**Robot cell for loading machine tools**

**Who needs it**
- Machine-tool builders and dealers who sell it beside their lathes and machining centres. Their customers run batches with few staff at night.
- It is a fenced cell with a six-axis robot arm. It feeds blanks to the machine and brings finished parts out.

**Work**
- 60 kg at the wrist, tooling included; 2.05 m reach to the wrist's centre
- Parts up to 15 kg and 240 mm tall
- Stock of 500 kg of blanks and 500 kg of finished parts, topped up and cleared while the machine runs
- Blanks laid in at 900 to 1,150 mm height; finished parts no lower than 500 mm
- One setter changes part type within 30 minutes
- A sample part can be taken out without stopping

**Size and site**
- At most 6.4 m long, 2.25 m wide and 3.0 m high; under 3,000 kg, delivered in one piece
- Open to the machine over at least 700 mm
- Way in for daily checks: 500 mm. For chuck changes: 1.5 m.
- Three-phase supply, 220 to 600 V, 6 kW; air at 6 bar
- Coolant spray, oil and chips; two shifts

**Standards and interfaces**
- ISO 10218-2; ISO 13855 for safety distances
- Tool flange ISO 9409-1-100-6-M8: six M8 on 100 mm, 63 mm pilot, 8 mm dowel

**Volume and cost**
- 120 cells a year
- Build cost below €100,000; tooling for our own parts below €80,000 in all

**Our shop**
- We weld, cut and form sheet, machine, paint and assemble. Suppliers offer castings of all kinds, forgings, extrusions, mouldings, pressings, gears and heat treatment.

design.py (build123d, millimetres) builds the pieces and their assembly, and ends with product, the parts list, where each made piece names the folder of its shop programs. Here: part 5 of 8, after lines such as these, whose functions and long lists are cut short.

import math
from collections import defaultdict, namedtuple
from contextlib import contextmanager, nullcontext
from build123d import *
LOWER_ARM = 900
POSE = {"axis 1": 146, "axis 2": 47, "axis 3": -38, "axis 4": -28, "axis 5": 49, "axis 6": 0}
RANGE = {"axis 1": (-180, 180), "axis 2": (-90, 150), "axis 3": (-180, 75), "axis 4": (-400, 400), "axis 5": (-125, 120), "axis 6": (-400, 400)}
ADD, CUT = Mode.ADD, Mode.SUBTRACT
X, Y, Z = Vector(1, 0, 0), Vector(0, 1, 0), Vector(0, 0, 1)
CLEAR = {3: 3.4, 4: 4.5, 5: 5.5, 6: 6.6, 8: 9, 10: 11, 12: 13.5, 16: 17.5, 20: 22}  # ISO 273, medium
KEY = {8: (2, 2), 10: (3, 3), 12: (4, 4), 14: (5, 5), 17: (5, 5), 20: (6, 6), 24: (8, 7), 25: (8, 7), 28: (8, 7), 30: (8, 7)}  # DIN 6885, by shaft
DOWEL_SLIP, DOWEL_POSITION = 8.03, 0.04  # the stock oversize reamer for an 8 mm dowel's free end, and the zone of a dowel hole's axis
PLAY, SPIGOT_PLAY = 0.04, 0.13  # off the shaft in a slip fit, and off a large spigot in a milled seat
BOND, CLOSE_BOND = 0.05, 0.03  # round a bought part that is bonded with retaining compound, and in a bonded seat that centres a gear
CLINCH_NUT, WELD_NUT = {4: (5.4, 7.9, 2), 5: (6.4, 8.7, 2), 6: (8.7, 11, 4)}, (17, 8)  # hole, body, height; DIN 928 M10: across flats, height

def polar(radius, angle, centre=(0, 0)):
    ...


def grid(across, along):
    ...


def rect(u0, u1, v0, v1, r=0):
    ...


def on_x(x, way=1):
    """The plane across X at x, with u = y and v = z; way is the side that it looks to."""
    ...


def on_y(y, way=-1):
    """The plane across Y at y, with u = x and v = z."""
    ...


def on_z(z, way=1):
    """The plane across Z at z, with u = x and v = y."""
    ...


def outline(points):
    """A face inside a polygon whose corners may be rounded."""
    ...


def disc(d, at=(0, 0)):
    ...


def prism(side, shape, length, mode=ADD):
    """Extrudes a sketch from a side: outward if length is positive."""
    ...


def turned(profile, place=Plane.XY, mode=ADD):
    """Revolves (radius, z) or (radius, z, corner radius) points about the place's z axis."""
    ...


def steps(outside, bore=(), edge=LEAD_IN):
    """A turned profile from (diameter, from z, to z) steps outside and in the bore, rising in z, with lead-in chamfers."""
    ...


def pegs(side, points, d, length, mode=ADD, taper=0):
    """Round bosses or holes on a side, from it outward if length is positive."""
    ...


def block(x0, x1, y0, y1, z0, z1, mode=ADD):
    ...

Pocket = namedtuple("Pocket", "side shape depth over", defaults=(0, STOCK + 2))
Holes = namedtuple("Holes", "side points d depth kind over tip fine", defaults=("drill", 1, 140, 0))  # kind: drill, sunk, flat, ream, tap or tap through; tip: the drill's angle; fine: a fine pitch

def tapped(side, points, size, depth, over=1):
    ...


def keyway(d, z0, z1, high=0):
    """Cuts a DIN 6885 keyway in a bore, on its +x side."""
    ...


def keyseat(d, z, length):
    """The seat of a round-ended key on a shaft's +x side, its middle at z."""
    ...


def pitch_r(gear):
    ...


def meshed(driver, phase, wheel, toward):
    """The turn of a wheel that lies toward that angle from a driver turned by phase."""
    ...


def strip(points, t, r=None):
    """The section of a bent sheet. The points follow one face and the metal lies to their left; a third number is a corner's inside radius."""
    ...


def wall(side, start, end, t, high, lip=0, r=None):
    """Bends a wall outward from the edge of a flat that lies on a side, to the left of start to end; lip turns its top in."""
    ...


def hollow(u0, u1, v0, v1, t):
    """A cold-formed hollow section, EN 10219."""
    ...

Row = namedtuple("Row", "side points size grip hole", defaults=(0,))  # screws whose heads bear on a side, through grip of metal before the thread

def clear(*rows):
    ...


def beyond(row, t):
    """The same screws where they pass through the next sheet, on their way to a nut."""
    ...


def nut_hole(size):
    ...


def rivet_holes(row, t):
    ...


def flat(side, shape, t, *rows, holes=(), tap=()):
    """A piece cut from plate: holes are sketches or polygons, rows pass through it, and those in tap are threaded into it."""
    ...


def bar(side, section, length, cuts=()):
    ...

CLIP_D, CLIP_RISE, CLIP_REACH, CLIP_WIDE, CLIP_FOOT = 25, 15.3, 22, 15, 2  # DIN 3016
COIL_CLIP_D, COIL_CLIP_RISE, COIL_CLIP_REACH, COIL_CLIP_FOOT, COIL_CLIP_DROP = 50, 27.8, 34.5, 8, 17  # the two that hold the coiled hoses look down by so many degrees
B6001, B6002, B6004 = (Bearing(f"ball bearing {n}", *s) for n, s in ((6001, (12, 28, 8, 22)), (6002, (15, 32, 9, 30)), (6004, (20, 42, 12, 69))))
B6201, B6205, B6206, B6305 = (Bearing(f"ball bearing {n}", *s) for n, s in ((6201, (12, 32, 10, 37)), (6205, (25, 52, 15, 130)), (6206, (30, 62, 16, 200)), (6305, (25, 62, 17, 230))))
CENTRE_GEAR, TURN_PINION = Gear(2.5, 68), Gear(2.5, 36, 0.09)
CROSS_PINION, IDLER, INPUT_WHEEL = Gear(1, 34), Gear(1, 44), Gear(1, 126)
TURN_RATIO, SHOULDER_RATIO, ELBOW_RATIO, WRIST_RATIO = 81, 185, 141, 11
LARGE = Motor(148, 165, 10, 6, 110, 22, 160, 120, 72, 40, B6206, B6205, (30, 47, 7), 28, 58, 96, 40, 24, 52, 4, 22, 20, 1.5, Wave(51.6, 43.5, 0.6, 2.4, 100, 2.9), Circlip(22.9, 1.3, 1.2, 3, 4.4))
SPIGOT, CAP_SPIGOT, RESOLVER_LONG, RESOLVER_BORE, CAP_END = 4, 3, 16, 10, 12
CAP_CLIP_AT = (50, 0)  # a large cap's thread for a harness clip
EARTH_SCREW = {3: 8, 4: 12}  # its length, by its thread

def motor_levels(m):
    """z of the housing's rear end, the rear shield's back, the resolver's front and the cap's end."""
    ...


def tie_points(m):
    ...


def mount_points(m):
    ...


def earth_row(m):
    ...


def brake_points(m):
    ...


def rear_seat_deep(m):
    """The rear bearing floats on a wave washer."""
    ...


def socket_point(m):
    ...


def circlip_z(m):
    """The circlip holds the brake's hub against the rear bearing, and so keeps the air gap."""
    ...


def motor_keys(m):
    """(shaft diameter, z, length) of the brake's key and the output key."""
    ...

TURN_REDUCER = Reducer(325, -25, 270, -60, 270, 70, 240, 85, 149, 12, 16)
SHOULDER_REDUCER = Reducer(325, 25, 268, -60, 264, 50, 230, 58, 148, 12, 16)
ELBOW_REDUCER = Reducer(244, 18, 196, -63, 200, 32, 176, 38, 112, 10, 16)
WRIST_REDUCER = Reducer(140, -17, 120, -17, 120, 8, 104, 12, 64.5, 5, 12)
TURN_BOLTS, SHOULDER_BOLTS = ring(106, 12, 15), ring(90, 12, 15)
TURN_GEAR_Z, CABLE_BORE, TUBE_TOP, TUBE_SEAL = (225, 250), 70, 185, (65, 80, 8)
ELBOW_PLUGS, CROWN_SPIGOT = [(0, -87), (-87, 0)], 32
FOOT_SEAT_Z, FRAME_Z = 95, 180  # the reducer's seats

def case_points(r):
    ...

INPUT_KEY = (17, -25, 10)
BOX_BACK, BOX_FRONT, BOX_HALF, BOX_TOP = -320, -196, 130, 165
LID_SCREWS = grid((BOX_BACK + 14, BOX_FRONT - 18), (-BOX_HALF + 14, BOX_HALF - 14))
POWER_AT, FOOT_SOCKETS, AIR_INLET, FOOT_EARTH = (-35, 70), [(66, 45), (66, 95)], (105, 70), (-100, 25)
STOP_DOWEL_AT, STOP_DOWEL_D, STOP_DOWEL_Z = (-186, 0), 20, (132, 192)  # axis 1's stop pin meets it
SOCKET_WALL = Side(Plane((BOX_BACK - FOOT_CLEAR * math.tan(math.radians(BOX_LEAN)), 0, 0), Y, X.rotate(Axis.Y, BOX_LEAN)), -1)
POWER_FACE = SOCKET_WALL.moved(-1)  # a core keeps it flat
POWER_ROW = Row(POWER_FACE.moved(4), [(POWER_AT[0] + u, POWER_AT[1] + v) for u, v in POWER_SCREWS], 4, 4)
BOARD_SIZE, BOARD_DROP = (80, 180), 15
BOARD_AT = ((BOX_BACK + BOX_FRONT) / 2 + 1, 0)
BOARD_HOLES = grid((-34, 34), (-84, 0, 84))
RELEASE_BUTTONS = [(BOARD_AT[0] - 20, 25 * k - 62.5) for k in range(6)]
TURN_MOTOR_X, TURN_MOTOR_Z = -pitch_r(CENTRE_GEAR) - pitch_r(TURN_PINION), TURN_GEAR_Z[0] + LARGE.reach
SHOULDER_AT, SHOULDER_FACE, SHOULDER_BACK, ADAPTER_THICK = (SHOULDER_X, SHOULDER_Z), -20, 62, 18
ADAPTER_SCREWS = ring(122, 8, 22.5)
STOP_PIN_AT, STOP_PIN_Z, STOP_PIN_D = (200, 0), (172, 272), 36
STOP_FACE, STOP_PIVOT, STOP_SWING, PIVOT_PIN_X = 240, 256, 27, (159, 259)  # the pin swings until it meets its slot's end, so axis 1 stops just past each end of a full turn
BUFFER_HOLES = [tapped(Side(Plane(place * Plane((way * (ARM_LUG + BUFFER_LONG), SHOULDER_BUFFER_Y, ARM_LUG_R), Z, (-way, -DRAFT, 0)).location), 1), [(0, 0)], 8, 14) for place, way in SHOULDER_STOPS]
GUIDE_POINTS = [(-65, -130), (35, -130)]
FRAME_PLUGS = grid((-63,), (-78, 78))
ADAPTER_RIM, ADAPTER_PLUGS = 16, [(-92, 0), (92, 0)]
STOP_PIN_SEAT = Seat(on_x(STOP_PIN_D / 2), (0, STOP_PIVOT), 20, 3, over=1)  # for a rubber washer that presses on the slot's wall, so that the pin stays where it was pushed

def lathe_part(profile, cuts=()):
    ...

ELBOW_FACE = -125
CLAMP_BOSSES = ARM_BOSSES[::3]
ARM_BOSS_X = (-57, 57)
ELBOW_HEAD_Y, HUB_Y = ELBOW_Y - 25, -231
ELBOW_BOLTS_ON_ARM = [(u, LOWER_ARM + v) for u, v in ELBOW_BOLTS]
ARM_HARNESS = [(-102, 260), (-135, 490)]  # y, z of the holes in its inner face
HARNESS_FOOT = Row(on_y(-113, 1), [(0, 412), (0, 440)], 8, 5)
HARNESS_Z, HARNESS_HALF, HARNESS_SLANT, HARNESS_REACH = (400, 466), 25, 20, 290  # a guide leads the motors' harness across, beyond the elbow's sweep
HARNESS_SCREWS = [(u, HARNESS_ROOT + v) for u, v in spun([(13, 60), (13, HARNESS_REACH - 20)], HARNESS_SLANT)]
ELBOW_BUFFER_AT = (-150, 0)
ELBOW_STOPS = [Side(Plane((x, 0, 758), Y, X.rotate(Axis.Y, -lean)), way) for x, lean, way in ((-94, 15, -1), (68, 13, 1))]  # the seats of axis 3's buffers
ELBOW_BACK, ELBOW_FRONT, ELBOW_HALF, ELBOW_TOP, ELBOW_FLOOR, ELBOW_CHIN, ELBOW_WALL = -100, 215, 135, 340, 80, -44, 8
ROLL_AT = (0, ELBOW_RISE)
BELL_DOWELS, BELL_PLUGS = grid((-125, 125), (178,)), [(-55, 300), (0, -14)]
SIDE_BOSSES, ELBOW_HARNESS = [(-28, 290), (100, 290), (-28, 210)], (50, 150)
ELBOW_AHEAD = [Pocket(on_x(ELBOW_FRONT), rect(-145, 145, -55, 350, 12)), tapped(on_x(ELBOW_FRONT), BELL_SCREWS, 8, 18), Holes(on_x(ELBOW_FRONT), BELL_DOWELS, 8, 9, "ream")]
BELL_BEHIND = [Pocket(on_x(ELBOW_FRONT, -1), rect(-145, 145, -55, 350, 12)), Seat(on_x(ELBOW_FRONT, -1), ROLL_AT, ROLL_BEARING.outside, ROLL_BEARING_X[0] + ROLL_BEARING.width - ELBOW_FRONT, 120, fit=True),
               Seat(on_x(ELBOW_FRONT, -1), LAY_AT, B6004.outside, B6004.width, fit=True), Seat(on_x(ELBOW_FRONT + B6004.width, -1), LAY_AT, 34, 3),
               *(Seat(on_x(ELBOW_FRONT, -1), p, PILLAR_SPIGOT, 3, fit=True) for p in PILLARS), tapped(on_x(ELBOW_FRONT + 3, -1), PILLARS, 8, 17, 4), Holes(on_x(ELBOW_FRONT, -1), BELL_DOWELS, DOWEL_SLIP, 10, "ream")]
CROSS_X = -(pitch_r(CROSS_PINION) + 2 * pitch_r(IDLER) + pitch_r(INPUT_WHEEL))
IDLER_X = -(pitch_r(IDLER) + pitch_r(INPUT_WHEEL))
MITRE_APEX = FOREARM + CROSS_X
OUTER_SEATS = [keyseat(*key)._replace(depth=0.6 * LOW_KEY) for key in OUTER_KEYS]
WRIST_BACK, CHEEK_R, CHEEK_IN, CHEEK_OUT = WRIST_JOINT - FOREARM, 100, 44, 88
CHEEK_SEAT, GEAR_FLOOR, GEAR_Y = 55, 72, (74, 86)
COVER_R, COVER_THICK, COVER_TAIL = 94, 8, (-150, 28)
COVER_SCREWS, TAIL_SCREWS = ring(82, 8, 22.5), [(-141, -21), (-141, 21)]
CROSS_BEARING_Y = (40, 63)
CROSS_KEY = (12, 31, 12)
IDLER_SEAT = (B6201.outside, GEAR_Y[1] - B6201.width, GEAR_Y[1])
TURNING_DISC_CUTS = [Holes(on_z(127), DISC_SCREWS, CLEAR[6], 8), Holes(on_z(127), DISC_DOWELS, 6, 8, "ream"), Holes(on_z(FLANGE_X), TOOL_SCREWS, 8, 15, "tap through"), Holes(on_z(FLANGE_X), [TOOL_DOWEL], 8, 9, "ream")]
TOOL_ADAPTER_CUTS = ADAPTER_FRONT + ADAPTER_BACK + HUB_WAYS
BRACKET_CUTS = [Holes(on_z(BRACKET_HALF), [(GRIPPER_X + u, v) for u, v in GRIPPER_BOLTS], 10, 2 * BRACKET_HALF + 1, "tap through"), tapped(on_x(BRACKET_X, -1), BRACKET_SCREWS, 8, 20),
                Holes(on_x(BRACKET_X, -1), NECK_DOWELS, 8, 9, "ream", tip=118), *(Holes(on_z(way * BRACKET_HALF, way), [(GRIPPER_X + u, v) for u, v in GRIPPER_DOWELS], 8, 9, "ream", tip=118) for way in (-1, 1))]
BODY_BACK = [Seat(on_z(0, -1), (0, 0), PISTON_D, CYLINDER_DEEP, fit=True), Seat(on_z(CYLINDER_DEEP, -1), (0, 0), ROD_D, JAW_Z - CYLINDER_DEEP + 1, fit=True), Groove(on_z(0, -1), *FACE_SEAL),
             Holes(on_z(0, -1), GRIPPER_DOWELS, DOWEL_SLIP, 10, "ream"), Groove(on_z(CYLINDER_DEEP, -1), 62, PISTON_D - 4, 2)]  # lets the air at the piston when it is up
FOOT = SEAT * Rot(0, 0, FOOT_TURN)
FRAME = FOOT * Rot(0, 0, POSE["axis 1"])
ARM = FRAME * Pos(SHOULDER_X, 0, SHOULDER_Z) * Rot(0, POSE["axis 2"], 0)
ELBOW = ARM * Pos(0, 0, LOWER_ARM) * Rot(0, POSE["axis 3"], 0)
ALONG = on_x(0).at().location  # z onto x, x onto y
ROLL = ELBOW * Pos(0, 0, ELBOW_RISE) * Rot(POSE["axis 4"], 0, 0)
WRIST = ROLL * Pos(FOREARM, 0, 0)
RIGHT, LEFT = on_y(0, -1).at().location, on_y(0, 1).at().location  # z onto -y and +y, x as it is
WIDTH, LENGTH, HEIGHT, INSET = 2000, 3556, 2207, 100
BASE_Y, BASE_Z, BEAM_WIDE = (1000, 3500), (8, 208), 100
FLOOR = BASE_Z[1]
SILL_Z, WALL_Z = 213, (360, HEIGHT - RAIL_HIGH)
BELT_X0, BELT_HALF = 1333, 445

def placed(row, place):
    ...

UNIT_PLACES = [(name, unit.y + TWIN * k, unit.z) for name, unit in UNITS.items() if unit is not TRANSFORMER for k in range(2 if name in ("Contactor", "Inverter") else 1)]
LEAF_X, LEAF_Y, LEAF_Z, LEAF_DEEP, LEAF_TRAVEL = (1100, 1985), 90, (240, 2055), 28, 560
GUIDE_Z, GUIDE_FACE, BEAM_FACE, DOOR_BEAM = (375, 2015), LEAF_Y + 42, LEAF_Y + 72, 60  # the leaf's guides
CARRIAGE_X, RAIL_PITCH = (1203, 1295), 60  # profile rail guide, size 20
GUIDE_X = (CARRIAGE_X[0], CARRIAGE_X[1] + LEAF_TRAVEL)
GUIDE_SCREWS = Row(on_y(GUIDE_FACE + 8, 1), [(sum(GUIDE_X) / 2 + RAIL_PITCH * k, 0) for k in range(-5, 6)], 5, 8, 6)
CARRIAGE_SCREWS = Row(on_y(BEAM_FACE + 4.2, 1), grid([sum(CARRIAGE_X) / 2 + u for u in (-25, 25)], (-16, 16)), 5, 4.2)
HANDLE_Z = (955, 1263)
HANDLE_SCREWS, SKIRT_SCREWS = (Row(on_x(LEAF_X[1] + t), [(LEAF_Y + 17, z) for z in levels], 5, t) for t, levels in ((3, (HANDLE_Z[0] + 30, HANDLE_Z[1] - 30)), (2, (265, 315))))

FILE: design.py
def make_leaf_skirt():
    edge = LEAF_X[1] - 2
    with BuildPart() as part:
        prism(on_y(LEAF_Y - 2, 1), [(LEAF_X[0], 70), (edge, 70), (edge, LEAF_Z[0]), (edge - 110, LEAF_Z[0]), (edge - 110, SILL_Z - 8, 6), (LEAF_X[0], SILL_Z - 8)], 2)
        wall(on_y(LEAF_Y - 2, 1), (edge, 70), (edge, LEAF_Z[0]), 2, 12)
        prism(on_x(LEAF_X[1]), [(LEAF_Y + 8, 70), (LEAF_Y + LEAF_DEEP, 70, 6), (LEAF_Y + LEAF_DEEP, 335, 6), (LEAF_Y + 8, 335, 6)], 2)
        clear(SKIRT_SCREWS)
    return part.part


def make_leaf_handle():
    edge = LEAF_X[1] + 3
    with BuildPart() as part:
        prism(on_z(HANDLE_Z[0]), strip([(edge - 62, LEAF_Y - 28), (edge, LEAF_Y - 28), (edge, LEAF_Y + LEAF_DEEP)], 3), HANDLE_Z[1] - HANDLE_Z[0])
        clear(HANDLE_SCREWS)
    return part.part


def guide_section(play=0):
    return [(GUIDE_FACE + h, way * (w + play)) for way in (1, -1) for h, w in ((0, 10), (8, 10), (10, 8), (13, 10), (17.5 + play, 10))[::way]]


def make_guide_rail():
    with BuildPart() as part:
        prism(on_x(GUIDE_X[0]), guide_section(), GUIDE_X[1] - GUIDE_X[0])
        clear(GUIDE_SCREWS)
        pegs(GUIDE_SCREWS.side, GUIDE_SCREWS.points, 9.5, 10, CUT)
    return part.part


def make_guide_carriage():
    with BuildPart() as part:
        block(*CARRIAGE_X, GUIDE_FACE + 5, BEAM_FACE, -22, 22)
        prism(on_x(CARRIAGE_X[0]), guide_section(0.03), CARRIAGE_X[1] - CARRIAGE_X[0], CUT)
        pegs(on_y(BEAM_FACE), CARRIAGE_SCREWS.points, 5, 6, CUT)
    return part.part


# Conveyors: each is drawn about the axis of its driven drum, and runs to +y
Conveyor = namedtuple("Conveyor", "name y z span drive")  # drive: the side on which its gear motor hangs
FRAME_HIGH, FRAME_T, FRAME_LIP, BELT_WIDTH, BELT_THICK = 159, 4, 45, 795, 3
OUT_BELT, IN_BELT = Conveyor("Out", 1728, 622 - FRAME_HIGH / 2, 4000, 1), Conveyor("In", 2228, 1052 - FRAME_HIGH / 2, 3000, -1)
DRUM_D, DRUM_TUBE, DRUM_WALL, DRUM_HALF, DRUM_SHAFT, DRUM_AXLE = 121, 114.3, 4, 402, 25, 35  # the discs are welded to the axle, clear of its journals
CROWN, TAKE_UP = 0.75, (-37, 29)  # of the lagging, on the radius; how far the idler can be set in and out
WEB = BELT_HALF - FRAME_T
BEARING_BOLTS, TORQUE_Y, STAY_Y, GUARD_Y, GUARD_TOP = (-49.5, 49.5), 130, 4555, (LENGTH + 2, 3965), 1325
STATION_Y, STATION_UP, STATION_DEEP, SCREW_UP = 4650, 45, 20, 12
TALLEST_PART = 270
GUARD_SHIFTS, SLOT_HIGH, SCREEN_Y = (-443, 0), TALLEST_PART + 5, (2400, 3522)  # inside the wall a second guard, screens and baffles make a tunnel over each belt
GUARD_SCREWS = [Row(on_x(BELT_X0 + way * (BELT_HALF + 2), way), [(y + shift, IN_BELT.z + SCREW_UP) for shift in GUARD_SHIFTS for y in (GUARD_Y[0] + 40, GUARD_Y[1] - 40)], 6, 2) for way in (-1, 1)]
BAFFLE_Y = (GUARD_Y[0] + GUARD_SHIFTS[0], GUARD_Y[1] - 2)  # one at each end of the tunnel
CURTAIN, CURTAIN_X, CURTAIN_Z = 30, 420, (1056, 1256)  # a light curtain watches the slot in each tunnel's mouth
IN_MOUTH, OUT_MOUTH = Pos(BELT_X0, BAFFLE_Y[1], 0), Pos(BELT_X0, SCREEN_Y[1] - 2, OUT_BELT.z - IN_BELT.z)
CURTAIN_SCREWS = Row(on_y(2, 1), grid((0,), (CURTAIN_Z[0] + 20, CURTAIN_Z[1] - 20)), 5, 2)
CURTAIN_HOLES = CURTAIN_SCREWS._replace(points=[(way * CURTAIN_X, z) for way in (-1, 1) for _, z in CURTAIN_SCREWS.points])
JAMB = BELT_HALF - FRAME_LIP + 2
SCREEN_LEAD = (SCREEN_Y[1] - 2 - CURTAIN / 2, 860)  # the lower curtain's lead passes the side screen here
CURTAIN_SIDES, CURTAIN_THREAD = [on_y(way * CURTAIN / 2, way) for way in (-1, 1)], 10
ROLLER_D, ROLLER_HALF, AXLE_D, AXLE_HALF = 60, 395, 15, WEB  # between the frames, it holds the in-belt's return strand clear of the parts below
ROLLER_DROP = 50
ROLLER_AT = (SCREEN_Y[1] - 52, IN_BELT.z - ROLLER_DROP)
AXLE_SCREWS = [Row(on_x(BELT_X0 + way * BELT_HALF, way), [ROLLER_AT], 8, FRAME_T) for way in (-1, 1)]
TORQUE_BOLT, EYE_SCREW = Row(on_x(-BELT_HALF - 24, -1), [(TORQUE_Y, 0)], 10, 24), Row(on_x(BELT_HALF + 3), [(70, 0)], 6, 3)
STATION_SCREWS = Row(on_x(BELT_X0 - BELT_HALF - 3, -1), [(STATION_Y + u, IN_BELT.z + SCREW_UP) for u in (-125, 125)], 5, 3)
HOUSING_HALF, HOUSING_FLANGE, JACK_IN, JACK_Y, JACK_LUG, RIB_PITCH, NIP_BAR = 34, 14, 12, -91, 10, 500, 12  # a jack screw behind each idler bearing tensions the belt
SIDE_GUIDE_Y, SIDE_GUIDE_UP, SPARE_HOLE = (5310, 5646), 10, (3910, 45)  # the guides at the out-belt's end
SIDE_GUIDE_MID = sum(SIDE_GUIDE_Y) / 2
SIDE_GUIDE_SCREWS = Row(on_x(BELT_HALF + 2), [(-100, 38), (100, 38)], 5, 2)
END_EYE_SCREWS, END_EYE_THICK = Row(on_z(FRAME_HIGH / 2 + SIDE_GUIDE_UP), grid((BELT_HALF - 30,), (-12, 12)), 3, 2), 7  # under one guide
LEAD_HOLES, LEAD_HOLE_D = (1980, 5270), 12  # its lead runs inside the frame
GUARD_R = FRAME_HIGH / 2 + 2.5
BRACE_X = [BELT_X0 + way * (BELT_HALF - 2) for way in (-1, 1)]
BRACE_TOP, BRACE_FOOT = [(STAY_Y + u, 428) for u in (-25, 25)], [(BASE_Y[1] + 35, z) for z in (85, 135)]
COLLAR, COLLAR_SCREW = on_x(DRUM_SHAFT / 2 + 6), (0, 31.5)  # the set screw of each bearing
WORM_AT = (-63, 74)  # along the belt from the drum's axis, and out from the frame
DRIVE_END = -BELT_HALF - 114  # the gear motor hangs here
DRUM_KEY = (DRUM_SHAFT, DRIVE_END + 50, 63)
DRIVE_SHAFT, IDLER_SHAFT = (steps([(DRUM_SHAFT, end, -DRUM_HALF - 2), (DRUM_AXLE, -DRUM_HALF - 2, DRUM_HALF + 2), (DRUM_SHAFT, DRUM_HALF + 2, WEB - 3)]) for end in (DRIVE_END, 3 - WEB))


def side_frame(conveyor, holes, leads=()):
    """Lies at +x; turned over about y it serves the other side."""
    half, span, side, bolt = FRAME_HIGH / 2, conveyor.span, on_x(BELT_HALF, -1), CLEAR[12] / 2
    with BuildPart() as part:
        prism(side, rect(-half + 8, span + half - 8, 8 - half, half - 8, half - 8), FRAME_T)
        wall(side, (0, 8 - half), (span, 8 - half), FRAME_T, FRAME_LIP)
        wall(side, (span, half - 8), (0, half - 8), FRAME_T, FRAME_LIP)
        prism(side, rect(-100, 15, -15, 15, 14.9), FRAME_T, CUT)
        for y in (span + JACK_Y, span + JACK_Y - JACK_LUG - 10):  # for the spanners on the jack screw's nuts
            prism(side, rect(y, y + 10, -22, 22, 3), FRAME_T, CUT)
        for z in BEARING_BOLTS:
            prism(side, rect(span + TAKE_UP[0] - bolt, span + TAKE_UP[1] + bolt, z - bolt, z + bolt, bolt - 0.1), FRAME_T, CUT)
            pegs(side, [(0, z)], CLEAR[12], FRAME_T, CUT)
        for size, points in (*holes, *((row.size, row.points) for row in (TORQUE_BOLT, EYE_SCREW))):
            pegs(side, points, nut_hole(size), FRAME_T, CUT)
        pegs(side, [(SPARE_HOLE[0] - conveyor.y, SPARE_HOLE[1])], CLEAR[12], FRAME_T, CUT)
        for y in leads:
            pegs(side, [(y - conveyor.y, 0)], LEAD_HOLE_D, FRAME_T, CUT)
    return part.part


def make_out_frame():
    return side_frame(OUT_BELT, [(SIDE_GUIDE_SCREWS.size, [(SIDE_GUIDE_MID - OUT_BELT.y + u, way * z) for u, z in SIDE_GUIDE_SCREWS.points for way in (-1, 1)])], LEAD_HOLES)


def make_in_frame():
    rows = (GUARD_SCREWS[0], STATION_SCREWS, AXLE_SCREWS[0])
    return side_frame(IN_BELT, [(row.size, [(y - IN_BELT.y, way * (z - IN_BELT.z)) for y, z in row.points for way in (-1, 1)]) for row in rows])


def make_tension_lug():
    return flat(on_y(JACK_Y), rect(WEB - 30, WEB, -15, 15), JACK_LUG, holes=[disc(CLEAR[10], (WEB - JACK_IN, 0))])


def make_bed_rib():
    top, end = DRUM_D / 2 - 3, WEB - 3
    return flat(on_y(0), [(-end, top - 50), (end, top - 50), (end, top - 6), (end - 6, top), (6 - end, top), (-end, top - 6)], 5)


def slider_bed(conveyor, notches=()):
    top = DRUM_D / 2
    return bar(on_y(70, 1), strip([(WEB, top - 35), (WEB, top), (-WEB, top), (-WEB, top - 35)], 3, 5), conveyor.span - 170, notches)


def make_out_bed():
    mid = SIDE_GUIDE_MID - OUT_BELT.y
    return slider_bed(OUT_BELT, [Pocket(on_x(way * WEB, way), rect(mid + u - 10, mid + u + 10, 0, z + 7, 3), 3) for u, z in SIDE_GUIDE_SCREWS.points for way in (-1, 1)])


def make_side_guide():
    """Lies at +x, its middle at y = 0; slots set its height."""
    long, top, outside = SIDE_GUIDE_Y[1] - SIDE_GUIDE_Y[0], FRAME_HIGH / 2 + SIDE_GUIDE_UP, BELT_HALF + 2
    with BuildPart() as part:
        prism(on_y(-long / 2, 1), strip([(outside, 20), (outside, top), (BELT_HALF - FRAME_LIP, top)], 2), long)
        for y, z in SIDE_GUIDE_SCREWS.points:
            prism(SIDE_GUIDE_SCREWS.side, rect(y - 2.75, y + 2.75, z - 10, z + 14, 2.7), -2, CUT)
        clear(END_EYE_SCREWS)
    return part.part


def make_end_photocell():
    """Under a side guide's top."""
    x = END_EYE_SCREWS.points[0][0]
    return flat(beyond(END_EYE_SCREWS, 0).side, rect(x - 12, x + 6, -20, 20, 2), -END_EYE_THICK, tap=[END_EYE_SCREWS])


def make_lead_grommet(t=FRAME_T):
    """Its coned lip snaps through the sheet, which lies between z = 0 and its thickness."""
    r, top = LEAD_HOLE_D / 2, t + 1.5
    return lathe_part([(3, -2.5), (r - 0.5, -2.5), (r + 0.6, -0.5), (r + 0.6, 0), (r, 0), (r, t), (r + 1.5, t), (r + 1.5, top), (3, top)])


def make_in_bed():
    return slider_bed(IN_BELT)


def make_flat_belt(conveyor):
    """The in-belt's return strand rises over its roller."""
    span, roller, apart = conveyor.span, (ROLLER_AT[0] - conveyor.y, -ROLLER_DROP), (DRUM_D + ROLLER_D) / 2 + BELT_THICK
    near, far = (math.asin(apart / math.hypot(run, ROLLER_DROP)) - math.atan(ROLLER_DROP / run) for run in (roller[0], span - roller[0]))

    def loop(r):
        points = rect(-r, span + r, -r, r, r)
        if conveyor is IN_BELT:
            crest = polar((apart - r) / math.cos((near + far) / 2), 90 + math.degrees(near - far) / 2, roller)
            points[:2] = [(-r, -r * math.tan(math.pi / 4 + near / 2), r), (*crest, apart - r), (span + r, -r * math.tan(math.pi / 4 + far / 2), r)]
        return outline(points).outer_wire()
    return bar(on_x(-BELT_WIDTH / 2), Face(loop(DRUM_D / 2 + BELT_THICK), [loop(DRUM_D / 2)]), BELT_WIDTH)


def make_drum_tube():
    return bar(on_z(-DRUM_HALF), Face(disc(DRUM_TUBE).outer_wire(), [disc(DRUM_TUBE - 2 * DRUM_WALL).outer_wire()]), 2 * DRUM_HALF)


def make_drum_lagging():
    """Crowned, so that the belt tracks."""
    bore, r = (DRUM_TUBE + BOND) / 2, DRUM_D / 2
    return lathe_part([(bore, -DRUM_HALF), (r - CROWN, -DRUM_HALF), (r, -DRUM_HALF / 2), (r, DRUM_HALF / 2), (r - CROWN, DRUM_HALF), (bore, DRUM_HALF)])

def make_drum_disc():
    return flat(on_z(-4), disc(DRUM_TUBE - 2 * DRUM_WALL - 0.4), 8, holes=[disc(DRUM_AXLE + 0.3), disc(9, (36, 0))])


def make_drive_shaft():
    return lathe_part(DRIVE_SHAFT, [keyseat(*DRUM_KEY)])


def make_idler_shaft():
    return lathe_part(IDLER_SHAFT)


def make_bearing_housing():
    """UCFL 205; its back is z = 0."""
    ear, lean = 15.5, math.asin((HOUSING_HALF - 15.5) / BEARING_BOLTS[1])
    tip, side = HOUSING_HALF / math.sin(lean), HOUSING_HALF / math.cos(lean)
    with BuildPart() as part:
        prism(on_z(0), [(0, -tip, ear), (side, 0, HOUSING_HALF), (0, tip, ear), (-side, 0, HOUSING_HALF)], HOUSING_FLANGE)
        pegs(on_z(0), [(0, 0)], 64, 27)
        turned([(0, 0), (17.05, 0), (17.05, 10), (19.05, 10), (19.05, 20), (17.05, 20), (17.05, 27), (0, 27)], mode=CUT)
        pegs(on_z(0), [(0, v) for v in BEARING_BOLTS], 16, HOUSING_FLANGE, CUT)
    return part.part


def make_bearing_insert():
    return lathe_part(steps([(34, 3, 10.05), (38, 10.05, 19.95), (34, 19.95, 36)], [(DRUM_SHAFT + PLAY, 3, 36)], 0.3), [Holes(COLLAR, [COLLAR_SCREW], 6, 7, "tap through")])


def half_round(r):
    return Face(Wire([Edge.make_three_point_arc((0, -r), (r, 0), (0, r)), *Wire.make_polygon([(0, r), (-45, r), (-45, -r), (0, -r)], False).edges()]))


def make_end_guard():
    return bar(on_x(-BELT_HALF), half_round(GUARD_R) - half_round(GUARD_R - 2), 2 * BELT_HALF)


def make_nip_bar():
    """Closes the gap between the end guard and the belt to less than a finger."""
    return bar(on_x(-BELT_WIDTH / 2), rect(-43, NIP_BAR - 43, GUARD_R - 2 - NIP_BAR, GUARD_R - 2), BELT_WIDTH)


def make_end_cap():
    return flat(on_x(BELT_HALF), half_round(GUARD_R), 3, holes=[disc(CLEAR[12], (0, z)) for z in BEARING_BOLTS])


def leg(low, high, cuts=()):
    return bar(on_z(low), hollow(-20, 20, -50, 50, 4), high - low, cuts)


def make_lower_leg():
    return leg(FLOOR + 6, OUT_BELT.z - FRAME_HIGH / 2)


def make_upper_leg():
    return leg(OUT_BELT.z + FRAME_HIGH / 2, IN_BELT.z - FRAME_HIGH / 2)


STUB_ROW = Row(on_x(20), [(y - STAY_Y, z) for y, z in BRACE_TOP], 10, 0)
STUB_HOLES = [rivet_holes(STUB_ROW, 4)]


def make_stub_leg():
    return leg(400, OUT_BELT.z - FRAME_HIGH / 2, STUB_HOLES)


def make_leg_foot():
    return flat(on_z(FLOOR), rect(-50, 50, -56, 56, 8), 6, holes=[disc(CLEAR[10], (u, 0)) for u in (-35, 35)])


def make_brace():
    foot, top = BASE_Y[1] + 12, OUT_BELT.z - FRAME_HIGH / 2 - 2
    return flat(on_x(0), [(foot, 55, 8), (foot + 45, 55, 40), (STAY_Y + 50, 396, 30), (STAY_Y + 50, top), (STAY_Y - 50, top), (foot + 45, 160, 40), (foot, 160, 8)], 10, holes=[disc(CLEAR[10], p) for p in BRACE_TOP + BRACE_FOOT])


def make_brace_lug():
    return flat(on_x(0), [(BASE_Y[1], 50), (BASE_Y[1] + 60, 60, 10), (BASE_Y[1] + 60, 160, 10), (BASE_Y[1], 170)], 10, holes=[disc(10, p) for p in BRACE_FOOT])


def make_belt_guard():
    left, right, low = BELT_X0 - BELT_HALF - 2, BELT_X0 + BELT_HALF + 2, IN_BELT.z - 5
    with BuildPart() as part:
        prism(on_y(GUARD_Y[0], 1), strip([(right, low), (right, GUARD_TOP + 12, 25), (left, GUARD_TOP + 12, 25), (left, low)], 2), GUARD_Y[1] - GUARD_Y[0])
        clear(*(row._replace(points=row.points[2:]) for row in GUARD_SCREWS))
    return part.part


def slot_top(conveyor):
    return conveyor.z + DRUM_D / 2 + BELT_THICK + SLOT_HIGH


def make_guard_baffle():
    low = CURTAIN_Z[0] - 2
    half = [(JAMB, slot_top(IN_BELT), 4), (JAMB, low, 4), (BELT_HALF, low), (BELT_HALF, GUARD_TOP + 10, 25)]
    return flat(on_y(0, 1), [*half, *((-x, *rest) for x, *rest in half[::-1])], 2, CURTAIN_HOLES)


def make_curtain_bar():
    """Sender and receiver have one housing. Its window looks along +x, and either side may be screwed on."""
    low, high = CURTAIN_Z
    with BuildPart() as part:
        prism(on_z(low), rect(-CURTAIN / 2, CURTAIN / 2, -CURTAIN / 2, CURTAIN / 2, 3), high - low)
        prism(on_x(CURTAIN / 2), rect(-8, 8, low + 3, high - 37, 2), -1, CUT)
        for side in CURTAIN_SIDES:
            pegs(side, CURTAIN_SCREWS.points, CURTAIN_SCREWS.size, -CURTAIN_THREAD, CUT)
    return part.part


def make_return_roller():
    """With its bearings"""
    return lathe_part(steps([(ROLLER_D, -ROLLER_HALF, ROLLER_HALF)], [(AXLE_D + 0.1, -ROLLER_HALF, ROLLER_HALF)], 1))


def make_roller_axle():
    collar = ROLLER_HALF + 0.05
    rows = [(AXLE_D, -AXLE_HALF, -collar - 3), (22, -collar - 3, -collar), (AXLE_D, -collar, collar), (22, collar, collar + 3), (AXLE_D, collar + 3, AXLE_HALF)]
    return lathe_part(steps(rows), [tapped(on_z(way * AXLE_HALF, way), [(0, 0)], 8, 22) for way in (-1, 1)])


def make_lower_baffle():
    """Stands between both conveyors; its lintel rises between the upper one's lips, before the roller."""
    low, high, edge, lintel = OUT_BELT.z + FRAME_HIGH / 2, IN_BELT.z - FRAME_HIGH / 2, BELT_HALF - 2, BELT_HALF - FRAME_LIP - 1
    half = [(JAMB, slot_top(OUT_BELT), 4), (JAMB, low), (edge, low), (edge, high), (lintel, high), (lintel, ROLLER_AT[1], 4)]
    return flat(on_y(SCREEN_Y[1]), [(BELT_X0 + way * x, *rest) for way in (1, -1) for x, *rest in half[::way]], 2, placed(CURTAIN_HOLES, OUT_MOUTH))


def make_side_screen():
    return flat(on_x(0), rect(*SCREEN_Y, OUT_BELT.z + FRAME_HIGH / 2 + 4, IN_BELT.z - FRAME_HIGH / 2 - 4, 4), 2, holes=[disc(LEAD_HOLE_D, SCREEN_LEAD)])


def make_gearmotor():
    """Hangs on the drum's shaft; its torque arm's boss lies on z = 0."""
    with BuildPart() as part:
        prism(on_z(14), rect(-72, 72, -102, 72, 14), 100)
        prism(on_z(14), rect(-15, 15, 0, TORQUE_Y + 15, 14), 10)
        pegs(on_z(0), [(0, TORQUE_Y)], 26, 14)
        turned(steps([(80, 72, 160), (130, 160, 345), (138, 345, 400)], edge=3), on_x(0, -1).at(*WORM_AT))
        pegs(on_z(0), [(0, TORQUE_Y)], CLEAR[10], 24, CUT)
        turned(steps([(40.1, 13, 50), (46.1, 50, 78), (40.1, 78, 115)], edge=0), mode=CUT)
    return part.part


def make_hollow_shaft():
    with BuildPart() as part:
        turned(steps([(40, 14, 50.05), (46, 50.05, 77.95), (40, 77.95, 114)], [(DRUM_SHAFT, 14, 114)], 0.3))
        keyway(DRUM_SHAFT, 14, 114)
    return part.part


def make_photocell():
    """With its bracket, which lies on z = 0; it looks across the belt, over the frame."""
    with BuildPart() as part:
        prism(on_z(0), rect(-12, 12, -12, 120, 3), 3)
        block(-8, 8, 84, 118, -28, 0)
        pegs(on_z(0), [(0, 0)], CLEAR[6], 3, CUT)
    return part.part


def make_belt_station():
    with BuildPart() as part:
        prism(on_z(0), rect(-140, 140, -25, 42, 4), 3)
        prism(on_z(0), rect(-112, 112, -25, 25, 4), STATION_DEEP)
        pegs(on_z(STATION_DEEP), [(-30, 0), (20, 0), (70, 0)], 24, 4)
        pegs(on_z(STATION_DEEP), [(-82, 0)], 36, 16)
        pegs(on_z(0), [(u, STATION_UP - SCREW_UP) for u in (-125, 125)], CLEAR[5], 3, CUT)
    return part.part


# ---------------------------------------------------------------- the books of the assembly
AT, BODIES, JOINS, JOINTS, COUPLES, STOPS, LOOPS, FOLLOWERS, DRIVES, FASTENERS = defaultdict(list), defaultdict(list), [], [], [], [], [], [], [], {}
LINK, ORDER = ["cell"], [[]]
HERE, FLIP = Location(), Rot(180, 0, 0)


def up(z):
    return Pos(0, 0, z)


def spin(angle):
    return Rot(0, 0, angle)


def spot(place, point=(0, 0, 0)):
    return [round(v, 4) for v in (place * Pos(*point)).position]


def heading(place, way=Z):
    return [round(v, 6) for v in (place * Pos(way)).position - place.position]


DOWELLED = {"Elbow housing": ELBOW_AHEAD, "Bell": BELL_BEHIND, "Turning disc": TURNING_DISC_CUTS[-1:], "Tool adapter": TOOL_ADAPTER_CUTS, "Tool bracket": BRACKET_CUTS, "Gripper body": BODY_BACK}


def dowel_holes(cuts):
    return [{"at": spot(f.side.place(*p, -f.depth / 2)), "size": "H7", "position": DOWEL_POSITION} for f in cuts if isinstance(f, Holes) and f.kind == "ream" for p in f.points]


def copies(name, piece):
    return [place * piece for place in AT[name]]


def copy(name, place, body=None):
    AT[name].append(place)
    BODIES[body or LINK[-1]].append(label := f"{name}-{len(AT[name])}")
    return label


def step(labels, place, way, travel=150):
    """way is in the place's own axes: a direction, a list of moves, or a word for what is wound on."""
    how = {"in_place": way} if isinstance(way, str) else {"path": [heading(place, move) for move in way]} if isinstance(way, list) else {"from": heading(place, way), "travel": travel}
    ORDER[-1].append({"put": labels, **how})


def fit(name, place=HERE, way=Z, travel=150, body=None, **joins):
    label = copy(name, place, body)
    step([label], place, way, travel)
    JOINS.extend([label, other, kind] for kind, others in joins.items() for other in ([others] if isinstance(others, str) else others))
    return label


def fit_all(name, places, way=Z, travel=150):
    labels = [copy(name, place) for place in places]
    step(labels, places[0], way, travel)
    return labels


def screws(kind, size, length, frame, side, points):
    name = f"{kind} M{size}x{length}"
    FASTENERS[name] = {"bought": f"{dict(C='ISO4762', B='ISO7380', H='ISO4017')[kind[0]]} M{size}x{length}", "finish": "zinc steel"}
    return fit_all(name, [frame * side.place(*p) for p in points], Z, length + 3)


def caps(size, length, frame, side, points):
    return screws("Cap screw", size, length, frame, side, points)


def fasten(row, length, frame=HERE, kind="Button screw", onward=()):
    """onward: the further moves by which they come through a narrow room."""
    labels = screws(kind, row.size, length, frame, row.side, row.points)
    if onward:
        step(ORDER[-1].pop()["put"], frame, [row.side.out * (length + 3), *onward])
    return labels


def sheet_nuts(row, t, sheet, frame=HERE, onward=()):
    """Behind a sheet so thick: the small ones are pressed in, the large ones welded on."""
    side, (kind, join) = beyond(row, t).side.moved(-t), ("Clinch", "press") if row.size in CLINCH_NUT else ("Weld", "weld")
    labels = [copy(f"{kind} nut M{row.size}", frame * side.place(*p) * FLIP) for p in row.points]
    step(labels, frame, [side.out * -15, *onward])
    JOINS.extend([label, sheet, join] for label in labels)


def tie_mounts(row, frame=HERE):
    """Behind a sheet, each on its screw."""
    fit_all("Tie mount", [frame * row.side.place(*p, -row.grip) * FLIP for p in row.points], Z, 20)
    fasten(row, 10, frame)


def rivet_nuts(row, tube, frame=HERE):
    places = [frame * beyond(row, 0).side.place(*p) for p in row.points]
    JOINS.extend([label, tube, "crimp"] for label in fit_all(f"Rivet nut M{row.size}", places, Z, 25))


@contextmanager
def link(body):
    LINK.append(body)
    yield
    LINK.pop()


@contextmanager
def group(name, place=HERE, way=Z, travel=150):
    """Built aside, then brought in as one."""
    ORDER.append([])
    yield
    steps_inside = ORDER.pop()
    ORDER[-1].append({"group": name, "steps": steps_inside})
    step([f"@{name}"], place, way, travel)


def joint(name, on, place, moves=None, kind="hinge", way=Z, **words):
    JOINTS.append({"name": name, "type": kind, "on": on, "moves": moves or name, "at": spot(place), "axis": heading(place, way), **words})


def couple(follows, drive, ratio, follower, driver, **words):
    COUPLES.append({"follows": follows, "drive": drive, **({"ratio": ratio} if ratio else {}), "between": [follower, driver], **words})


def unit(place, way, travel, *parts):
    """The parts of a bought unit, each as (name, place, body)."""
    labels = [copy(*part) for part in parts]
    step(labels, place, way, travel)
    return labels


def bearing(b, place, way, still, turning, seat, shaft=None, travel=150):
    """Without a seat, its outer ring floats."""
    outer, inner = unit(place, way, travel, (f"Bearing {b.bore}x{b.outside} outer", place, still), (f"Bearing {b.bore}x{b.outside} inner", place, turning))
    JOINS.extend([[outer, seat, "glue"]] * bool(seat))
    press(inner, shaft)
    return outer, inner


def press(a, b):
    if b:
        JOINS.append([a, b, "press"])


def key(d, z, length, place, body=None, high=0):
    high = high or KEY[d][1]
    return fit(f"Key {KEY[d][0]}x{high}x{length}", place * Pos(d / 2 - 0.6 * high, 0, z), X, 15, body)


def mitred(first, second, gear):
    """Turns the second of two mitre gears into mesh."""
    toward = lambda a, b: math.degrees(math.atan2(Vector(heading(b)).dot(Vector(heading(a, Y))), Vector(heading(b)).dot(Vector(heading(a, X)))))
    return second * spin(toward(first, second) + toward(second, first) + 180 / gear.teeth)


# ---------------------------------------------------------------- assembling the arm
# Its cap screws are class 12.9 and go in with threadlocker, "glue" on a round seat is retaining compound, the gears run in closed chambers of fluid grease,
# and lids, covers and flanges are bedded in flange sealant
Servo = namedtuple("Servo", "m place on shaft stator rotor socket")
SERVOS = {}


def build_motor(n, m, place, phase=0, pinion=False):
    size, body, turned_place = "Large" if m is LARGE else "Small", f"motor {n}", place * spin(phase)
    housing, back, resolver, end = motor_levels(m)
    shield = fit(f"{size} front shield", place)
    fit(f"{size} motor seal", place * up(SPIGOT - m.seal[2]), Z, 20, press=shield)  # its lip looks to the gears' grease
    with group(f"rotor {n}", place, -Z, 120):
        shaft = fit("Pinion shaft" if pinion else f"{size} motor shaft", turned_place, body=body)
        rotor = fit(f"{size} rotor", turned_place, Z, 260, body, glue=shaft)
        bearing(m.front, place * up(-m.shield - SPIGOT), Z, LINK[-1], body, shield, shaft)  # pressed on by its inner ring
    with group(f"stator {n}", place, -Z, 320):
        shell = fit(f"{size} motor housing", place)
        stator = fit(f"{size} stator", place, Z, 200, glue=shell)
    with group(f"rear shield {n}", place, -Z):
        fit(f"{size} rear shield", place)
        fit(f"{size} wave washer", place * up(housing + SPIGOT - rear_seat_deep(m)), travel=30)
        bearing(m.rear, place * up(housing + SPIGOT - m.rear.width), Z, LINK[-1], body, None, shaft)
    fasten(earth_row(m), EARTH_SCREW[m.earth], place)
    key(*motor_keys(m)[0], turned_place, body)
    fit(f"{size} brake disc", turned_place, -Z, body=body, glue=shaft)
    fit(f"{size} circlip", turned_place * up(circlip_z(m)), "opened", body=body)
    fit(f"{size} brake", place, -Z)
    caps(m.tie, 50 if m is LARGE else 35, place, on_z(back - m.brake_long, -1), brake_points(m))
    fit(f"{size} resolver rotor", turned_place * up(resolver - RESOLVER_LONG), -Z, body=body, glue=shaft)
    with group(f"motor cap {n}", place, -Z):
        cap = fit(f"{size} motor cap", place)
        fit(f"{size} resolver stator", place * up(resolver - RESOLVER_LONG), glue=cap)
        socket = place * on_z(end, -1).place(*socket_point(m)) * spin({2: 180, 3: -120, 4: 20, 5: 60, 6: 60}.get(n, 0))
        fit(f"{size} motor socket", socket)
    fit_all(f"{size} tie screw", [place * on_z(end, -1).place(*p) for p in tie_points(m)], Z, 270)
    if not pinion:
        key(*motor_keys(m)[1], turned_place, body)
    joint(body, LINK[-1], place)
    SERVOS[n] = Servo(m, place, LINK[-1], shaft, stator, rotor, socket)


def plugs(frame, side, points):
    fit_all("Screw plug", [frame * side.place(*p) for p in points], Z, 12)


def dowels(frame, side, points, piece):
    JOINS.extend([label, piece, "press"] for label in fit_all("Tool dowel", [frame * side.place(*p, -9) for p in points], Z, 25))


def mount_motor(n, length):
    m, place = SERVOS[n][:2]
    caps(m.screw, length, place, on_z(-m.shield, -1), mount_points(m))


def axis(n, on, moves, place, way, ratio, efficiency, limit, speed, **words):
    """Rated at what the motor gives through its gearing, or at the limit of that gearing if it is less."""
    name, rated = f"axis {n}", min(round(SERVOS[n].m.torque * ratio * efficiency), limit)
    joint(name, on, place, moves, way=way, range=[end - POSE[name] for end in RANGE[name]])
    DRIVES.append({"joint": name, "by": [SERVOS[n].stator, SERVOS[n].rotor], "rated": rated, "peak": round((2.5 if n < 4 else 2) * rated), "speed": speed, "brake": True, **words})


def build_base():
    fit("Foot", FOOT)
    for p in FOOT_SOCKETS:
        fit("Foot socket", FOOT * SOCKET_WALL.place(*p))
    fit("Air union", FOOT * SOCKET_WALL.place(*AIR_INLET))
    fit("Power socket", FOOT * POWER_FACE.place(*POWER_AT))
    fasten(POWER_ROW, 12, FOOT)
    screws("Button screw", 6, 16, FOOT, POWER_FACE, [FOOT_EARTH])
    dowel = fit("Stop dowel", FOOT * Pos(*STOP_DOWEL_AT, STOP_DOWEL_Z[0]), press="Foot-1")
    with group("foot lid", FOOT):
        fit("Foot lid", FOOT)
        fit_all("Button boot", [FOOT * Pos(*p, BOX_TOP) for p in RELEASE_BUTTONS], Z, 20)
        board = FOOT * Pos(*BOARD_AT, BOX_TOP - BOARD_DROP)
        fit_all("Standoff", [board * Pos(*p) for p in BOARD_HOLES], -Z, 20)
        screws("Button screw", 3, 8, board, on_z(BOARD_DROP + 3), BOARD_HOLES)
        fit("Measurement board", board * up(-1.6), -Z)
        screws("Button screw", 3, 8, board, on_z(-1.6, -1), BOARD_HOLES)
    screws("Button screw", 5, 12, FOOT, on_z(BOX_TOP + 3), LID_SCREWS)
    seat, turned_seat = FOOT * up(FOOT_SEAT_Z), FRAME * up(FOOT_SEAT_Z)
    _, output, centre = unit(seat, -Z, 300, ("Turn reducer case", seat, "cell"), ("Turn reducer output", turned_seat, "turning frame"), ("Turn reducer input", turned_seat * spin(meshed(TURN_PINION, 0, CENTRE_GEAR, 0)), "centre gear"))
    caps(12, 45, seat, on_z(TURN_REDUCER.thick, -1), case_points(TURN_REDUCER))
    with link("turning frame"):
        with group("turning frame", FRAME):
            frame = fit("Frame", FRAME)
            fit("Tube seal", FRAME * up(270 + TUBE_SEAL[2]) * FLIP, Z, 120, press=frame)
            hung = FRAME * Pos(*STOP_PIN_AT)
            with link("stop pin"), group("stop pin", hung, -Z, 60):
                pin = fit("Stop pin", hung)
                washer = fit("Friction washer", hung * STOP_PIN_SEAT.side.place(*STOP_PIN_SEAT.at, -STOP_PIN_SEAT.depth), travel=20)
            fit("Spring pin", FRAME * on_x(PIVOT_PIN_X[0]).place(0, STOP_PIVOT), press=frame)
            plugs(FRAME, on_z(TURN_MOTOR_Z), FRAME_PLUGS)
        caps(12, 100, turned_seat, on_z(TURN_REDUCER.face - 80, -1), TURN_BOLTS)
        guide = FRAME * Pos(*((a + b) / 2 for a, b in zip(*GUIDE_POINTS)), 228)
        fit("Cable guide", guide, travel=30)
        caps(8, 16, FRAME, on_z(231), GUIDE_POINTS)
        place = FRAME * Pos(TURN_MOTOR_X, 0, TURN_MOTOR_Z) * FLIP
        with group("motor 1", place, -Z, 120):
            build_motor(1, LARGE, place)
            pinion = fit("Turn pinion", FRAME * Pos(TURN_MOTOR_X, 0, TURN_GEAR_Z[0]), -Z, 80, "motor 1", glue=SERVOS[1].shaft)
        mount_motor(1, 35)
    axis(1, "cell", "turning frame", FRAME, Z, TURN_RATIO * CENTRE_GEAR.teeth / TURN_PINION.teeth, 0.8, 1960, 175)
    joint("stop pin", "turning frame", FRAME * Pos(*STOP_PIN_AT, STOP_PIVOT), way=X, range=[-STOP_SWING, STOP_SWING], holds_by=[washer, frame])
    STOPS.extend({"joint": "stop pin", "at": way * STOP_SWING, "between": [pin, frame]} for way in (-1, 1))
    FOLLOWERS.append({"joint": "stop pin", "between": [pin, dowel], "pushed": True})
    joint("centre gear", "turning frame", turned_seat)
    couple("centre gear", "axis 1", -TURN_RATIO, centre, output, unit=True)
    couple("motor 1", "centre gear", CENTRE_GEAR.teeth / TURN_PINION.teeth, pinion, centre)


def build_shoulder():
    seat, arm_seat = FRAME * on_y(SHOULDER_FACE).place(*SHOULDER_AT), ARM * on_y(SHOULDER_FACE).place()
    place = FRAME * on_y(SHOULDER_BACK + ADAPTER_THICK).place(*SHOULDER_AT)
    with link("turning frame"):
        for seat_hole in BUFFER_HOLES:
            fit("Buffer", FRAME * seat_hole.side.place(), travel=20)
        _, output, sleeve = unit(seat, Z, 120, ("Shoulder reducer case", seat, "turning frame"), ("Shoulder reducer output", arm_seat, "lower arm"), ("Shoulder reducer input", seat, "motor 2"))
        caps(12, 45, seat, on_z(SHOULDER_REDUCER.thick), case_points(SHOULDER_REDUCER))
    with link("lower arm"):
        fit("Sealing cap", arm_seat * up(SHOULDER_REDUCER.face) * FLIP, -Z, 20, press=output)
        with group("lower arm", ARM, -Y):
            casting = fit("Lower arm", ARM)
            for y, z in ARM_HARNESS:
                fit("Harness bush", ARM * on_y(y - 8, 1).place(0, z), travel=40, press=casting)
            for side in ELBOW_STOPS:
                fit("Buffer", ARM * side.place(*ELBOW_BUFFER_AT), travel=20)
        caps(16, 100, arm_seat, on_z(SHOULDER_REDUCER.face - 78, -1), SHOULDER_BOLTS)
        for z, face in CLAMP_BOSSES:
            fit("Bundle clamp", ARM * on_y(-face - 6).place(0, z), travel=30)
            caps(8, 16, ARM, on_y(-face - 9), [(x, z) for x in ARM_BOSS_X])
    with link("turning frame"):
        adapter = FRAME * on_y(SHOULDER_BACK, 1).place(*SHOULDER_AT)
        fit("Motor adapter", adapter)
        caps(8, 25, adapter, on_z(ADAPTER_RIM), ADAPTER_SCREWS)
        plugs(adapter, on_z(ADAPTER_THICK), ADAPTER_PLUGS)
        with group("motor 2", place, -Z):
            build_motor(2, LARGE, place)
        mount_motor(2, 45)
    axis(2, "turning frame", "lower arm", ARM, Y, SHOULDER_RATIO, 0.85, 3720, 175)
    couple("motor 2", "axis 2", SHOULDER_RATIO, sleeve, output, unit=True)


ELBOW_MOTOR = ELBOW * on_y(ELBOW_FACE - ELBOW_REDUCER.back).place()
GUIDE_CLIPS = [ARM * Pos(*p, HARNESS_Z[1]) * spin(HARNESS_SLANT) for p in HARNESS_SCREWS]
ELBOW_CLIP = ELBOW_MOTOR * on_z(motor_levels(LARGE)[3], -1).place(*CAP_CLIP_AT) * spin(60)  # just beyond axis 3: the harness bends on the axis, and needs no more length at either end of its range


def coil_clip(place):
    fit("Coil clip", place, travel=20)
    screws("Button screw", 6, 16, place, on_z(COIL_CLIP_FOOT), [(0, 0)])


def harness_clip(place):
    fit("Harness clip", place, travel=40)
    screws("Button screw", 6, 16, place, on_z(CLIP_FOOT), [(0, 0)])


def build_elbow():
    seat, place = ELBOW * on_y(ELBOW_FACE).place(), ELBOW_MOTOR
    with link("elbow"), group("elbow", ELBOW, Y, 40):
        housing = fit("Elbow housing", ELBOW)
        fit("Harness bush", ELBOW * on_y(ELBOW_HALF - 5, 1).place(*ELBOW_HARNESS), travel=40, press=housing)
        _, output, sleeve = unit(seat, Z, 120, ("Elbow reducer case", seat, "elbow"), ("Elbow reducer output", ARM * on_y(ELBOW_FACE).place(0, LOWER_ARM), "lower arm"), ("Elbow reducer input", seat, "motor 3"))
        caps(10, 35, seat, on_z(ELBOW_REDUCER.thick), case_points(ELBOW_REDUCER))
        plugs(seat, on_z(ELBOW_REDUCER.back, -1), ELBOW_PLUGS)
        dowels(ELBOW, on_x(ELBOW_FRONT), BELL_DOWELS, housing)
        with group("motor 3", place, -Z, 280):
            build_motor(3, LARGE, place)
        mount_motor(3, 35)
        harness_clip(ELBOW_CLIP)
    with link("lower arm"):
        caps(10, 45, ARM, on_y(ELBOW_HEAD_Y), ELBOW_BOLTS_ON_ARM)
        with group("harness guide", ARM, Y):
            fit("Harness guide", ARM)
            for clip in GUIDE_CLIPS:
                harness_clip(clip)
        fasten(HARNESS_FOOT, 16, ARM, "Cap screw")
    axis(3, "lower arm", "elbow", ELBOW, Y, ELBOW_RATIO, 0.85, 1570, 175)
    couple("motor 3", "axis 3", ELBOW_RATIO, sleeve, output, unit=True)


PACK = ELBOW * ALONG  # z runs along axis 4
TUBE = ROLL * ALONG
SHAFTS = PACK * Pos(*ROLL_AT)
MITRES = SHAFTS * up(MITRE_APEX) * FLIP

def build_side_train(way, gear, kind, driver, shaft_body):
    """From the shaft's mitre gear over three spur gears to the reducer in one cheek."""
    side, inward = WRIST * (LEFT if way > 0 else RIGHT), WRIST * on_y(way * CHEEK_SEAT, -way).place()
    cross = mitred(MITRES, side * Pos(CROSS_X, 0, 0), gear)
    cross_phase = math.degrees(math.atan2(Vector(heading(cross, X)).dot(Vector(heading(side, Y))), Vector(heading(cross, X)).dot(Vector(heading(side, X)))))
    idler_phase = meshed(CROSS_PINION, cross_phase, IDLER, 0)
    wheel_phase = meshed(IDLER, idler_phase, INPUT_WHEEL, 0)
    bodies = [f"{kind.lower()} {part}" for part in ("cross shaft", "idler", "input")]
    mitre = fit(f"{kind} cross mitre", cross, [Z * -(pitch_r(gear) + 1 if way < 0 else 20), -X.rotate(Axis.Z, -cross_phase) * 160], body=bodies[0])
    with link(bodies[0]), group(bodies[0], cross, travel=90):
        shaft = fit("Cross shaft", cross)
        bearing(B6001, cross * up(CROSS_BEARING_Y[1]), -Z, "forearm", bodies[0], "Wrist housing-1", shaft)
        fit("Cross spacer", cross * up(CROSS_BEARING_Y[0] + B6001.width), -Z)
        bearing(B6001, cross * up(CROSS_BEARING_Y[0]), -Z, "forearm", bodies[0], "Wrist housing-1", shaft)
        fit("Thrust washer", cross * up(CROSS_BEARING_Y[0] - 1), -Z)
        key(*CROSS_KEY, cross)
    JOINS.append([mitre, shaft, "glue"])
    turning, idler = side * Pos(IDLER_X, 0, 0) * spin(idler_phase), f"Idler-{1 + (way > 0)}"
    for body, place in zip(bodies, (cross, turning, side)):
        joint(body, "forearm", place)
    couple(bodies[1], bodies[2], -INPUT_WHEEL.teeth / IDLER.teeth, idler, f"Input wheel-{1 + (way > 0)}")
    couple(bodies[0], bodies[1], -IDLER.teeth / CROSS_PINION.teeth, shaft, idler)
    couple(shaft_body, bodies[0], 1, driver, mitre)
    return side * spin(wheel_phase), inward, bodies[2], turning, bodies[1]


def close_cheek(wheel, inward, body, turning, idler_body, sleeve, way):
    caps(5, 20, inward, on_z(WRIST_REDUCER.thick + 6, -1), case_points(WRIST_REDUCER))
    pin = fit("Idler pin", turning, press="Wrist housing-1")
    with link(idler_body), group(idler_body, turning):
        bearing(B6201, turning * up(IDLER_SEAT[1]), Z, idler_body, "forearm", fit("Idler", turning), pin)
    key(*INPUT_KEY, wheel * up(CHEEK_SEAT) * FLIP, body)
    fit("Input wheel", wheel, body=body, glue=sleeve)
    cover = WRIST * on_y(way * CHEEK_OUT, way).place()
    lid = fit("Wrist cover", cover)
    screws("Button screw", 4, 12, cover, on_z(COVER_THICK - 3), COVER_SCREWS)
    screws("Button screw", 4, 12, cover, on_z(COVER_THICK - 2), TAIL_SCREWS)
    if way < 0:  # the screw of the coil's clip, bedded in thread sealant, closes the other cover's grease hole
        fit("Set screw", cover * up(COVER_THICK - 0.5), travel=12, glue=lid)
